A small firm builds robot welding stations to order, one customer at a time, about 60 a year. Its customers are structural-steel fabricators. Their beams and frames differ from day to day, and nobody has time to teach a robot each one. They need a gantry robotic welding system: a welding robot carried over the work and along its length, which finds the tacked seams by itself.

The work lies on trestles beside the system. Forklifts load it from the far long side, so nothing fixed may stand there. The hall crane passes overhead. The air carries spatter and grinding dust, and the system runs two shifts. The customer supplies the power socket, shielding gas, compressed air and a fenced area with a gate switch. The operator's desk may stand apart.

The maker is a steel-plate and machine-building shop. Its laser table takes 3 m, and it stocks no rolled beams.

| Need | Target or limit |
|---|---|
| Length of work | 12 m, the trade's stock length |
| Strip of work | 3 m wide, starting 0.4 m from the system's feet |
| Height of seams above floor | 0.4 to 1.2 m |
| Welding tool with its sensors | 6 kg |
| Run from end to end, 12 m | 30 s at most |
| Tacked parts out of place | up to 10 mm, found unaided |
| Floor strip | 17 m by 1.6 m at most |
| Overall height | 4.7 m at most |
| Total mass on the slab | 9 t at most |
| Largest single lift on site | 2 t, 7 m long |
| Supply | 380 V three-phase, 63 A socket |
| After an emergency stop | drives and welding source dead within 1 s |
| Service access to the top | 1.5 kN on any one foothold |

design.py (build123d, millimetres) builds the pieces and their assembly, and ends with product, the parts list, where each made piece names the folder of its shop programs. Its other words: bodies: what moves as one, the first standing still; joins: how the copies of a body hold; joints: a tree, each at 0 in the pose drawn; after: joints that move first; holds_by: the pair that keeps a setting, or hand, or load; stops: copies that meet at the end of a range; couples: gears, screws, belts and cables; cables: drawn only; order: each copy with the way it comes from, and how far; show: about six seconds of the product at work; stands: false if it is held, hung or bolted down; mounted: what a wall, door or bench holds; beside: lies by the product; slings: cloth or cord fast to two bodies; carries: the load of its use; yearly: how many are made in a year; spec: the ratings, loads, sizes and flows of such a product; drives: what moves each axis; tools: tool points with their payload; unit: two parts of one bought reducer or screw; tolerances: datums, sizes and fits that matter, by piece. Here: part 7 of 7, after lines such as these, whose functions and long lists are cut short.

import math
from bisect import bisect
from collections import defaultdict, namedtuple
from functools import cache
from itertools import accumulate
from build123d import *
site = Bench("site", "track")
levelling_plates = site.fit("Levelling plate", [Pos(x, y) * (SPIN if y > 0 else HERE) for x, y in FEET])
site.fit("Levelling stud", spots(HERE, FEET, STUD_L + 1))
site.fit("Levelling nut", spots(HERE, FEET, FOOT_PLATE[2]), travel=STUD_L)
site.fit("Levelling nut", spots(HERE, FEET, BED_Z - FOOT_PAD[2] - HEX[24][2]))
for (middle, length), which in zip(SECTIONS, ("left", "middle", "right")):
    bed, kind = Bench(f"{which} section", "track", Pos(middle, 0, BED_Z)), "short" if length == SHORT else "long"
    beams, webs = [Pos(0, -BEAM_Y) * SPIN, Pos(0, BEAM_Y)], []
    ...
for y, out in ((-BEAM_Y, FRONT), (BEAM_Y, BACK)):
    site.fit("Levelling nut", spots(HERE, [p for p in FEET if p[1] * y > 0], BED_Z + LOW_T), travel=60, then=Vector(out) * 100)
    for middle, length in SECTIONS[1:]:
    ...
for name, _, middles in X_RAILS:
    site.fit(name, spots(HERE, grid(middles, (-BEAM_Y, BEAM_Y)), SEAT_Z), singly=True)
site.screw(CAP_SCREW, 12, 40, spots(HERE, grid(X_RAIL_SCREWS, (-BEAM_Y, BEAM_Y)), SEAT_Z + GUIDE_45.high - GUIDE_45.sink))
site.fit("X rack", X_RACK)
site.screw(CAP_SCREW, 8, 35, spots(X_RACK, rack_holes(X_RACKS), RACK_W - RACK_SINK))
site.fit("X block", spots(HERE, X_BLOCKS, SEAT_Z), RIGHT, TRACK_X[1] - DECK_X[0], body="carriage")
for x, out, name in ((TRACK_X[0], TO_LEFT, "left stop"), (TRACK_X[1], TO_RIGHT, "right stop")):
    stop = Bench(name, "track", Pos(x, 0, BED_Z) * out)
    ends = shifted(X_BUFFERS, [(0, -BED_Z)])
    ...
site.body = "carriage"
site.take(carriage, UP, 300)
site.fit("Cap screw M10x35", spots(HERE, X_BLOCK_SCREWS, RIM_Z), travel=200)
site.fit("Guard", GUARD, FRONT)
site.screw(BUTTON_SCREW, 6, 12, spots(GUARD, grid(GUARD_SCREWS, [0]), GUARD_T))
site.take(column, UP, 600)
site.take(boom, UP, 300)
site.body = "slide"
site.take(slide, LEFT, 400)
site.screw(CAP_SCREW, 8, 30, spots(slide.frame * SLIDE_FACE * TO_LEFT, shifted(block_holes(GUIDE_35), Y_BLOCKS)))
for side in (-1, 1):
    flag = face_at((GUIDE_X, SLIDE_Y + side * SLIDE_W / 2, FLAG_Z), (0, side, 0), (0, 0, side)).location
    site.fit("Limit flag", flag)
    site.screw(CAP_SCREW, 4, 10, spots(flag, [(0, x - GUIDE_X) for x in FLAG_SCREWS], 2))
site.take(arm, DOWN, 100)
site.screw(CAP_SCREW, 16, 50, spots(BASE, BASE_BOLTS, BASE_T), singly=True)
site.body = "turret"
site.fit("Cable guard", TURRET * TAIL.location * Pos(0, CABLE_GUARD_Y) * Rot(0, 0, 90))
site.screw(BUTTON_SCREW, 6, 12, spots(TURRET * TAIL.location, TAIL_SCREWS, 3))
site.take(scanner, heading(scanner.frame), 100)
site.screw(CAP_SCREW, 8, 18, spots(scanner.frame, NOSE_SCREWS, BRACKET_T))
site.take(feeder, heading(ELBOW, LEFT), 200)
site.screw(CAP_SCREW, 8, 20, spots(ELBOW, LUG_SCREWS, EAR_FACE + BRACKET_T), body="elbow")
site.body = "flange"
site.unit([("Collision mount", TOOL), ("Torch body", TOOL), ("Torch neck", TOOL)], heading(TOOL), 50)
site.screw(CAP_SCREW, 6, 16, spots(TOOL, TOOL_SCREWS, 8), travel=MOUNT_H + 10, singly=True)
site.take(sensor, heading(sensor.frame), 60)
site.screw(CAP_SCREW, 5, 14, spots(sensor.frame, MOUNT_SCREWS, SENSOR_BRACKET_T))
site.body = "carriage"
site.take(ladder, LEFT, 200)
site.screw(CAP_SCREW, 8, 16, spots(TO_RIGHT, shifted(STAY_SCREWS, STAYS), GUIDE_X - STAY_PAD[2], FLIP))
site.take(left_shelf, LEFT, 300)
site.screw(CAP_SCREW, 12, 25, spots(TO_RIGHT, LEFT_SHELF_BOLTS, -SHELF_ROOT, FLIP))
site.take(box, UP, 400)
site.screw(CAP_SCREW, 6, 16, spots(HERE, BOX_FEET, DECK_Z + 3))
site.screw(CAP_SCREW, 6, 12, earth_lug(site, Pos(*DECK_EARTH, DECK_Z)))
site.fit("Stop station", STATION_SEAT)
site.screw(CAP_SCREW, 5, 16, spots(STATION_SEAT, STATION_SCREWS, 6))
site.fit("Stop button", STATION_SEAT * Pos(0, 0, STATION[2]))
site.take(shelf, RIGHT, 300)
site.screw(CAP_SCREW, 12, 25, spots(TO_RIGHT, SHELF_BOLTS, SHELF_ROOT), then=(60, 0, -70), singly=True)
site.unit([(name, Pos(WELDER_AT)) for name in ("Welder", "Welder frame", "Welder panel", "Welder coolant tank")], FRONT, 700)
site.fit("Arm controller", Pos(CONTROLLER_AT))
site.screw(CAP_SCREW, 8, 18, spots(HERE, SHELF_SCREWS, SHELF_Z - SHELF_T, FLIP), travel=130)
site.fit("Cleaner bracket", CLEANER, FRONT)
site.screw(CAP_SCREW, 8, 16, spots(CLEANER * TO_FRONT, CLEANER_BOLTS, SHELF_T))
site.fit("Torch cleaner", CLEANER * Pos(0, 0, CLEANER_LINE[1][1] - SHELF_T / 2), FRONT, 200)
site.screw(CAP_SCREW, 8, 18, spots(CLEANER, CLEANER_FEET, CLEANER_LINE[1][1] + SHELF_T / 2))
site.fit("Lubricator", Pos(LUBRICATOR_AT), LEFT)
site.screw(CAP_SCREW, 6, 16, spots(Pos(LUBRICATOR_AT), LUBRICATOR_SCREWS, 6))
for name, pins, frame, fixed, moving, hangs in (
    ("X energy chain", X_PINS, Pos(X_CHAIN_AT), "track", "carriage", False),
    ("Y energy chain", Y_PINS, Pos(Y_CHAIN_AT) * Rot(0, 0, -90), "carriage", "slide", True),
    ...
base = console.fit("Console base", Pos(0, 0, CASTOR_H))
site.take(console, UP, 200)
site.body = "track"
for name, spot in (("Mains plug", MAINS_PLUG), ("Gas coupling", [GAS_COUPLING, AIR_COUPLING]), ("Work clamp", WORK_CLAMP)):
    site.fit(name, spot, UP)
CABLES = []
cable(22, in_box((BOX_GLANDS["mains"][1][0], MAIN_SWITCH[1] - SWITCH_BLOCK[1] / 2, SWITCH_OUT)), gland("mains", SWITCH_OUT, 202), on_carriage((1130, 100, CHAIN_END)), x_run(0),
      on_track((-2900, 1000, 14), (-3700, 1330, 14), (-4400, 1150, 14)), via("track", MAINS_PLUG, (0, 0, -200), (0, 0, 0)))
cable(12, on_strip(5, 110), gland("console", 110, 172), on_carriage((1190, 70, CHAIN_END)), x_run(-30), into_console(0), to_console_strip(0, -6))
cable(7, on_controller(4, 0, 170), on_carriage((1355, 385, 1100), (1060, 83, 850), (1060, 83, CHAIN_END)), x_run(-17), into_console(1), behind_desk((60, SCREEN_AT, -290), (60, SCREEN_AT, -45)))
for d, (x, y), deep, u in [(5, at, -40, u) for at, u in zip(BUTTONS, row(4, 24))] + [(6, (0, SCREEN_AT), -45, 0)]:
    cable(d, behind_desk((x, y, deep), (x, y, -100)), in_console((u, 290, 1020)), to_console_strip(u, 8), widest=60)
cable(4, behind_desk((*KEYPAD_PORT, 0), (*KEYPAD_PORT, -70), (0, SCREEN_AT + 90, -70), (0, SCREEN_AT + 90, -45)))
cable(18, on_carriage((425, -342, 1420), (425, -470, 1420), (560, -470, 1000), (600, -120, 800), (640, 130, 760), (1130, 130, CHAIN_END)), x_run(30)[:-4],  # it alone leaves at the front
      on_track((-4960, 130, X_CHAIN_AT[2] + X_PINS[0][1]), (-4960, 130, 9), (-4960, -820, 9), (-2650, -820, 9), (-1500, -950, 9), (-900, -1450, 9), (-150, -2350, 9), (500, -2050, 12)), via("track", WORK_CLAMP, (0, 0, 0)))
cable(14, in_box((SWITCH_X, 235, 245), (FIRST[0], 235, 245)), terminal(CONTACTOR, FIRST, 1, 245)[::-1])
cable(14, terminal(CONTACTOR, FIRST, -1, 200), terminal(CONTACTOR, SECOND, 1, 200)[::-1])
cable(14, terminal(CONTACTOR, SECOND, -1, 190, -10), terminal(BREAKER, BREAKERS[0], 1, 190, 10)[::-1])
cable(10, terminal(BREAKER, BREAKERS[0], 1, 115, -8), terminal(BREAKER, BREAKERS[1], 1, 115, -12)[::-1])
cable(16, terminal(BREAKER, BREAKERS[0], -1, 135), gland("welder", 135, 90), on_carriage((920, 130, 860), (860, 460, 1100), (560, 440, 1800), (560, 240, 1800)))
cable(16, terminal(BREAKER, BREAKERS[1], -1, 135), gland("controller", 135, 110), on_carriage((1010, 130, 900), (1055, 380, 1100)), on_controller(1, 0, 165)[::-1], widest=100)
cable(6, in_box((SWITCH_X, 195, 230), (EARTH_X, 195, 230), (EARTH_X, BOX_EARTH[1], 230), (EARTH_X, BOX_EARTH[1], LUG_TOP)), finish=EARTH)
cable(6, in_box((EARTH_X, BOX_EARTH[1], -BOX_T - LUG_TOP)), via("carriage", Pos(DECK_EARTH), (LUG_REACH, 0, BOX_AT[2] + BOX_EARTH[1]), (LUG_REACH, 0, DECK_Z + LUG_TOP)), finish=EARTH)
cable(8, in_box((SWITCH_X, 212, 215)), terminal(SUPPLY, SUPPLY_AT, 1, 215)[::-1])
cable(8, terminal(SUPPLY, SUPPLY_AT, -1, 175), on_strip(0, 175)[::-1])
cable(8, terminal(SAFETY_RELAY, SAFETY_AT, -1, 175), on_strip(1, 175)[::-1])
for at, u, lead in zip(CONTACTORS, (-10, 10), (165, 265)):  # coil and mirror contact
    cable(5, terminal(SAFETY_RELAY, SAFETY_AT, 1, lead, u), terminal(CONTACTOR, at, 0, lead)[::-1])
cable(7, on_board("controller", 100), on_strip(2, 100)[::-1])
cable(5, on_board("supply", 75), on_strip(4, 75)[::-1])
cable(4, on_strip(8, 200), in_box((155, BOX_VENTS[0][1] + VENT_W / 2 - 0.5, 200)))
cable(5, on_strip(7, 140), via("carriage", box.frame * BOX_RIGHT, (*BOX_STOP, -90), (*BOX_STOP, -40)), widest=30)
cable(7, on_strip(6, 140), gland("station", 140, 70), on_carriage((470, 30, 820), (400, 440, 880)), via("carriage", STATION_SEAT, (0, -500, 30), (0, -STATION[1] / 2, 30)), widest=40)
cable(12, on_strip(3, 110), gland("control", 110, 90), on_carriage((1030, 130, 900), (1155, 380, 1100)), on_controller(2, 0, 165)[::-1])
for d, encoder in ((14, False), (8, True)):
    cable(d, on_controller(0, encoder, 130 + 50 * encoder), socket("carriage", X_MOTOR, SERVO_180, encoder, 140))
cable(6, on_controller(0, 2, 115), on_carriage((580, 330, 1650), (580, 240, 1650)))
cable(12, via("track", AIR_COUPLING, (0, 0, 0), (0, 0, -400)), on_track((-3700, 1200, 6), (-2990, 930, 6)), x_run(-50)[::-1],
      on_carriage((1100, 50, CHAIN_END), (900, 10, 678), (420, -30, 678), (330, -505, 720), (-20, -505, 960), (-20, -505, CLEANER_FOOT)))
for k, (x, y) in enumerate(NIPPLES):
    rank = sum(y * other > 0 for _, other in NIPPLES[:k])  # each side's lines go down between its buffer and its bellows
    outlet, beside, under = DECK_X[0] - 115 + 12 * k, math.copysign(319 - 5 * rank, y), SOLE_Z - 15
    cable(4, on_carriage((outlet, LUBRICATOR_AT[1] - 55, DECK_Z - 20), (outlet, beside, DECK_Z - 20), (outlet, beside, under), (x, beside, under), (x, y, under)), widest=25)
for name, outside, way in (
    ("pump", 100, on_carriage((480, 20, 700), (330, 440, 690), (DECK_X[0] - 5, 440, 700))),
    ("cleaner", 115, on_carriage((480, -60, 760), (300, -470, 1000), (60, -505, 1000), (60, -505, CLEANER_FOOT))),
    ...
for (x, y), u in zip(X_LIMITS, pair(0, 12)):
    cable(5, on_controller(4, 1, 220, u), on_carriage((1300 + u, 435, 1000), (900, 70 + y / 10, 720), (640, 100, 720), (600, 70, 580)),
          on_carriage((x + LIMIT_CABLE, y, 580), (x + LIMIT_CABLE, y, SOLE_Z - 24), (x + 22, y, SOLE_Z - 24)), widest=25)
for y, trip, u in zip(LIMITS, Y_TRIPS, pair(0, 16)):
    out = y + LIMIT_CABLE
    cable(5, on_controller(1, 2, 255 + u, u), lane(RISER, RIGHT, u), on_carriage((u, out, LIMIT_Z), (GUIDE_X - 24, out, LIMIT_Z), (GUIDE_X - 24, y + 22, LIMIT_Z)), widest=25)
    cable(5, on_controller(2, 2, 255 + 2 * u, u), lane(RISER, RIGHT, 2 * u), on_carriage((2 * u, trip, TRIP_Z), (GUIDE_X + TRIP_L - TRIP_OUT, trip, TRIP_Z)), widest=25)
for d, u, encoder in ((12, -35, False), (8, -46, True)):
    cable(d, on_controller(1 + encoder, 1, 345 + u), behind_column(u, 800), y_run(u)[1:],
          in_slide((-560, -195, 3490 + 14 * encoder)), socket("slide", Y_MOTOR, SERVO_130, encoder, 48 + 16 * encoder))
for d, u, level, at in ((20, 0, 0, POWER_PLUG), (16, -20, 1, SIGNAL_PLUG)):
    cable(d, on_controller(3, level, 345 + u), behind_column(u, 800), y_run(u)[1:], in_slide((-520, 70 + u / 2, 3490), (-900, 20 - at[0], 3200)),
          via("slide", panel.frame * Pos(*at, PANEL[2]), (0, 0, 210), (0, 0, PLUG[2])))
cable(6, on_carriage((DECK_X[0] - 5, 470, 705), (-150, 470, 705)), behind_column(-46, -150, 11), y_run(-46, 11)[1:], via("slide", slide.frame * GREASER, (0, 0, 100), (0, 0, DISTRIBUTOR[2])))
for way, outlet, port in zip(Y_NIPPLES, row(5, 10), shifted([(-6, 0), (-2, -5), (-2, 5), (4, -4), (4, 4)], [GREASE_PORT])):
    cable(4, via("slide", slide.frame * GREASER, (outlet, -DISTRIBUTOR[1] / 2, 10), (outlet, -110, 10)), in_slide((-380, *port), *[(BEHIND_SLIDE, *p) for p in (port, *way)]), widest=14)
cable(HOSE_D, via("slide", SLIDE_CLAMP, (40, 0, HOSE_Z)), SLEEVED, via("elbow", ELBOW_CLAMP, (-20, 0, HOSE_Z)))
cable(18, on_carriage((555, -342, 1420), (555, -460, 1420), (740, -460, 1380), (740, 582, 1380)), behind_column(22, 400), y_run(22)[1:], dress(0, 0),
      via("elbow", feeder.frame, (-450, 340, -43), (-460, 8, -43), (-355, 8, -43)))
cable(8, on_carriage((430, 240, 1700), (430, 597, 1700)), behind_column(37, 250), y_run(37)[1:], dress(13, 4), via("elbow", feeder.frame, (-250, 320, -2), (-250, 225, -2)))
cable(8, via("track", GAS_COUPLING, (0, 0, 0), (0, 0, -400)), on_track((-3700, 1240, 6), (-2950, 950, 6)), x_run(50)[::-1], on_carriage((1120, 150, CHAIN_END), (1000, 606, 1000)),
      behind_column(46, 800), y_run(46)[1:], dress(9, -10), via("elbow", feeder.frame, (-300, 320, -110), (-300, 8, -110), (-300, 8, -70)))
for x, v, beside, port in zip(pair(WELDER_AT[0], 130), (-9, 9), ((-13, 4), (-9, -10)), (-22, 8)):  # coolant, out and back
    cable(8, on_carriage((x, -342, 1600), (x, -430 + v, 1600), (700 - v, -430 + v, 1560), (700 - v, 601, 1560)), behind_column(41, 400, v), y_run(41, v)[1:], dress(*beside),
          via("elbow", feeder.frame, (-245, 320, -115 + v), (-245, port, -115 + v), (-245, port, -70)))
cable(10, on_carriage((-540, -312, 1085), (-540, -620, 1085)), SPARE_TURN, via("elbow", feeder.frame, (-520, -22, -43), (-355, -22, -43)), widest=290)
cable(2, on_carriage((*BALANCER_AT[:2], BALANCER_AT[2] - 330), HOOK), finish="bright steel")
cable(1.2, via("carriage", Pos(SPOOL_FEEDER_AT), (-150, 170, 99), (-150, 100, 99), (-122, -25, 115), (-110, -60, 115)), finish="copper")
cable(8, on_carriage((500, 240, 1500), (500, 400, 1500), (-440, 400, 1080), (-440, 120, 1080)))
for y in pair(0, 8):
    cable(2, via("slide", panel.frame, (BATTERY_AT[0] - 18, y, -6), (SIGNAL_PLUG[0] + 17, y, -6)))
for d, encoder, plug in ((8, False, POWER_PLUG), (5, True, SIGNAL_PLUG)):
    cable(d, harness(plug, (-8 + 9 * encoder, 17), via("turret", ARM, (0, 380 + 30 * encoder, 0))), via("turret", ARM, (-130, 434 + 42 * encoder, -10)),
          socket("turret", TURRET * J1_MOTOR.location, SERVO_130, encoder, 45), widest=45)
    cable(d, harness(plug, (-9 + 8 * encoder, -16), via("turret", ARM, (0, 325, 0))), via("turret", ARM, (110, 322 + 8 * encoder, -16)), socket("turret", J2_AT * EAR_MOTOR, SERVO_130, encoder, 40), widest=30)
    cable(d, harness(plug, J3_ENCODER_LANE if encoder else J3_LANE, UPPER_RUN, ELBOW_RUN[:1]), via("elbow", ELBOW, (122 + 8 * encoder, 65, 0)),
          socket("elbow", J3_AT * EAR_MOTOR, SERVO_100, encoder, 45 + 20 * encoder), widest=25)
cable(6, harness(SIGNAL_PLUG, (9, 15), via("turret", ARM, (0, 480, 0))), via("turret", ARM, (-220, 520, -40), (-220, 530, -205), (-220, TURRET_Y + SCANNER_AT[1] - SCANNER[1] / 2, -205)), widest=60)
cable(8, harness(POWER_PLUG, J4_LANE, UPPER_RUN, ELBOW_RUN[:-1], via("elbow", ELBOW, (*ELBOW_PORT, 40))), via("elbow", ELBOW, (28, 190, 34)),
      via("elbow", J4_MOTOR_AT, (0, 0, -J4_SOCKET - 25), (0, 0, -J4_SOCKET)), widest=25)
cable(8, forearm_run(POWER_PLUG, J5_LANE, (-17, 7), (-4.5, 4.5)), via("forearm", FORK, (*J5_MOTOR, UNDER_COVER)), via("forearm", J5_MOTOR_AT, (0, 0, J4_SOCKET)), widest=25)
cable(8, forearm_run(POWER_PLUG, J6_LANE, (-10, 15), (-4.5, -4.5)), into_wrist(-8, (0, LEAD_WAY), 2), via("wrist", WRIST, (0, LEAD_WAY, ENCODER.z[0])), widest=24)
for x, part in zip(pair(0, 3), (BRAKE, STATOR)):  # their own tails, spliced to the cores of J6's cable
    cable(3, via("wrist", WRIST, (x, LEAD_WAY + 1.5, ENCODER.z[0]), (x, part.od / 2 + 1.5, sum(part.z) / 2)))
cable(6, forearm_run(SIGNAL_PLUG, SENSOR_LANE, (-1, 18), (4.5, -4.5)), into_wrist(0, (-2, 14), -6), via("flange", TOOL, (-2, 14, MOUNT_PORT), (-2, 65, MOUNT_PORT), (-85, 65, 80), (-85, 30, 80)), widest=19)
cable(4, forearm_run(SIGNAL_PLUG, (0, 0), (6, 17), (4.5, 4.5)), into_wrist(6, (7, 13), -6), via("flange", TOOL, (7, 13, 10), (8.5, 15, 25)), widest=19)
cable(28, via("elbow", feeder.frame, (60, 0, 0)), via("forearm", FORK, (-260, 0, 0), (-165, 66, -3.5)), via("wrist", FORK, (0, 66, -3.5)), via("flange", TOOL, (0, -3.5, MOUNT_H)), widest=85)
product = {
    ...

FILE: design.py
    # 380 V three-phase: from the hall's fused 63 A socket, through the X chain to the main switch, and through two 65 A contactors in series to the breakers:
    #   C 40 for the welder (draws 36 A), C 25 for the controller (21 A: X 11, Y 4, arm 6). The controller's cabinet holds and cools all eight amplifiers.
    # 24 V 20 A: from the fused supply, ahead of the contactors, to the box's terminal strip. It feeds the controller's logic, brakes and sensors (11 A, in the
    #   12 mm control cable), the console (2.5 A, 12 mm), the relay board (2.5 A, 5 mm), the safety relay with both coils (0.5 A, 8 mm) and the fan (4 mm).
    #   Each branch leaves the strip through its own fuse: controller 15 A, console 4 A, relay board 4 A, safety relay and fan 2 A.
    # Earth: from the mains cable to the lug on the box's stud, on to the deck's lug, and as a core of each power cable. The console has 24 V only.
    # Stop: the buttons on console, box and column lie in series in both channels of the safety relay; the site's gate switch takes the place of two links on
    #   the console's strip. The instant contacts make the controller brake all axes and end the arc, and take the torch cleaner's supply away. After 0.5 s
    #   the delayed ones open both channels of safe torque off and both contactors, so that drives and welder are dead and the spring brakes hold.
    #   The second green button resets it, through both contactors' mirror contacts. The first (cycle start) and the key (set-up or automatic) go to the controller.
    # Overtravel: the track's two sensors and the boom's two barrel sensors go to their amplifier's forward and reverse inhibit inputs (5 mm each), so an axis
    #   that has tripped one can be jogged back. The boom's two block sensors are its reference and slow-down marks.
    # Data: 7 mm Ethernet from the panel computer through the X chain to the controller.
    # X motor and brake: controller, 14 mm cable; its encoder: 8 mm. Y motor and brake: 12 mm; its encoder: 8 mm, both in the Y chain.
    # J1 to J6 and their brakes: 20 mm harness to the 32-pole plug (30 used). Encoders, scanner, seam sensor and collision switch: 16 mm screened cable to the
    #   72-pole plug. From there J1 to J3 each have an 8 mm power and brake cable and a 5 mm encoder cable, J4 to J6 one 8 mm hybrid cable each, scanner and
    #   seam sensor 6 mm, and the collision mount 4 mm, which stops the arm through the controller's hand-broken input.
    # Signal tower (three colours), lubricator and torch cleaner (ream, spray, cut): one relay each on the relay board, worked by the controller's outputs, which
    #   also reads back the cleaner's clamp and reamer and the grease level; 7 mm leads. Both feeders: the welder, 8 mm cables.
    # Welding current: 18 mm cable to the arm's feeder, 28 mm torch package through J4 and J6, back from the work clamp by the 18 mm lead.
    # What runs in the chains is chain cable, rated for bends of five diameters.
    "cables": CABLES,
    "order": site.steps,
    "show": [
        {"move": {"X": -700, "Y": 350, "J1": -94, "J5": 180}, "seconds": 2},
        {"move": {"J2": 12, "J3": 25, "J4": 20, "J5": 130, "J6": 60}, "seconds": 1},
        {"move": {"X": 200}, "seconds": 1.8, "steady": True},
        {"move": {"Y": -200, "J4": -20, "J6": -30}, "seconds": 1.2, "steady": True},
        {"move": {"X": 0, "Y": 0, "J1": 0, "J2": 0, "J3": 0, "J4": 0, "J5": 0, "J6": 0}, "seconds": 1.5},
    ],
    "stands": False,
    "carries": [{"on": ["Ladder rung-4"], "newtons": 1500}],
    "mounted": levelling_plates,  # their M20 anchors belong to the floor and aren't drawn
    "beside": base,
    "spec": {"grams": 7100000, "volts": 380},
}
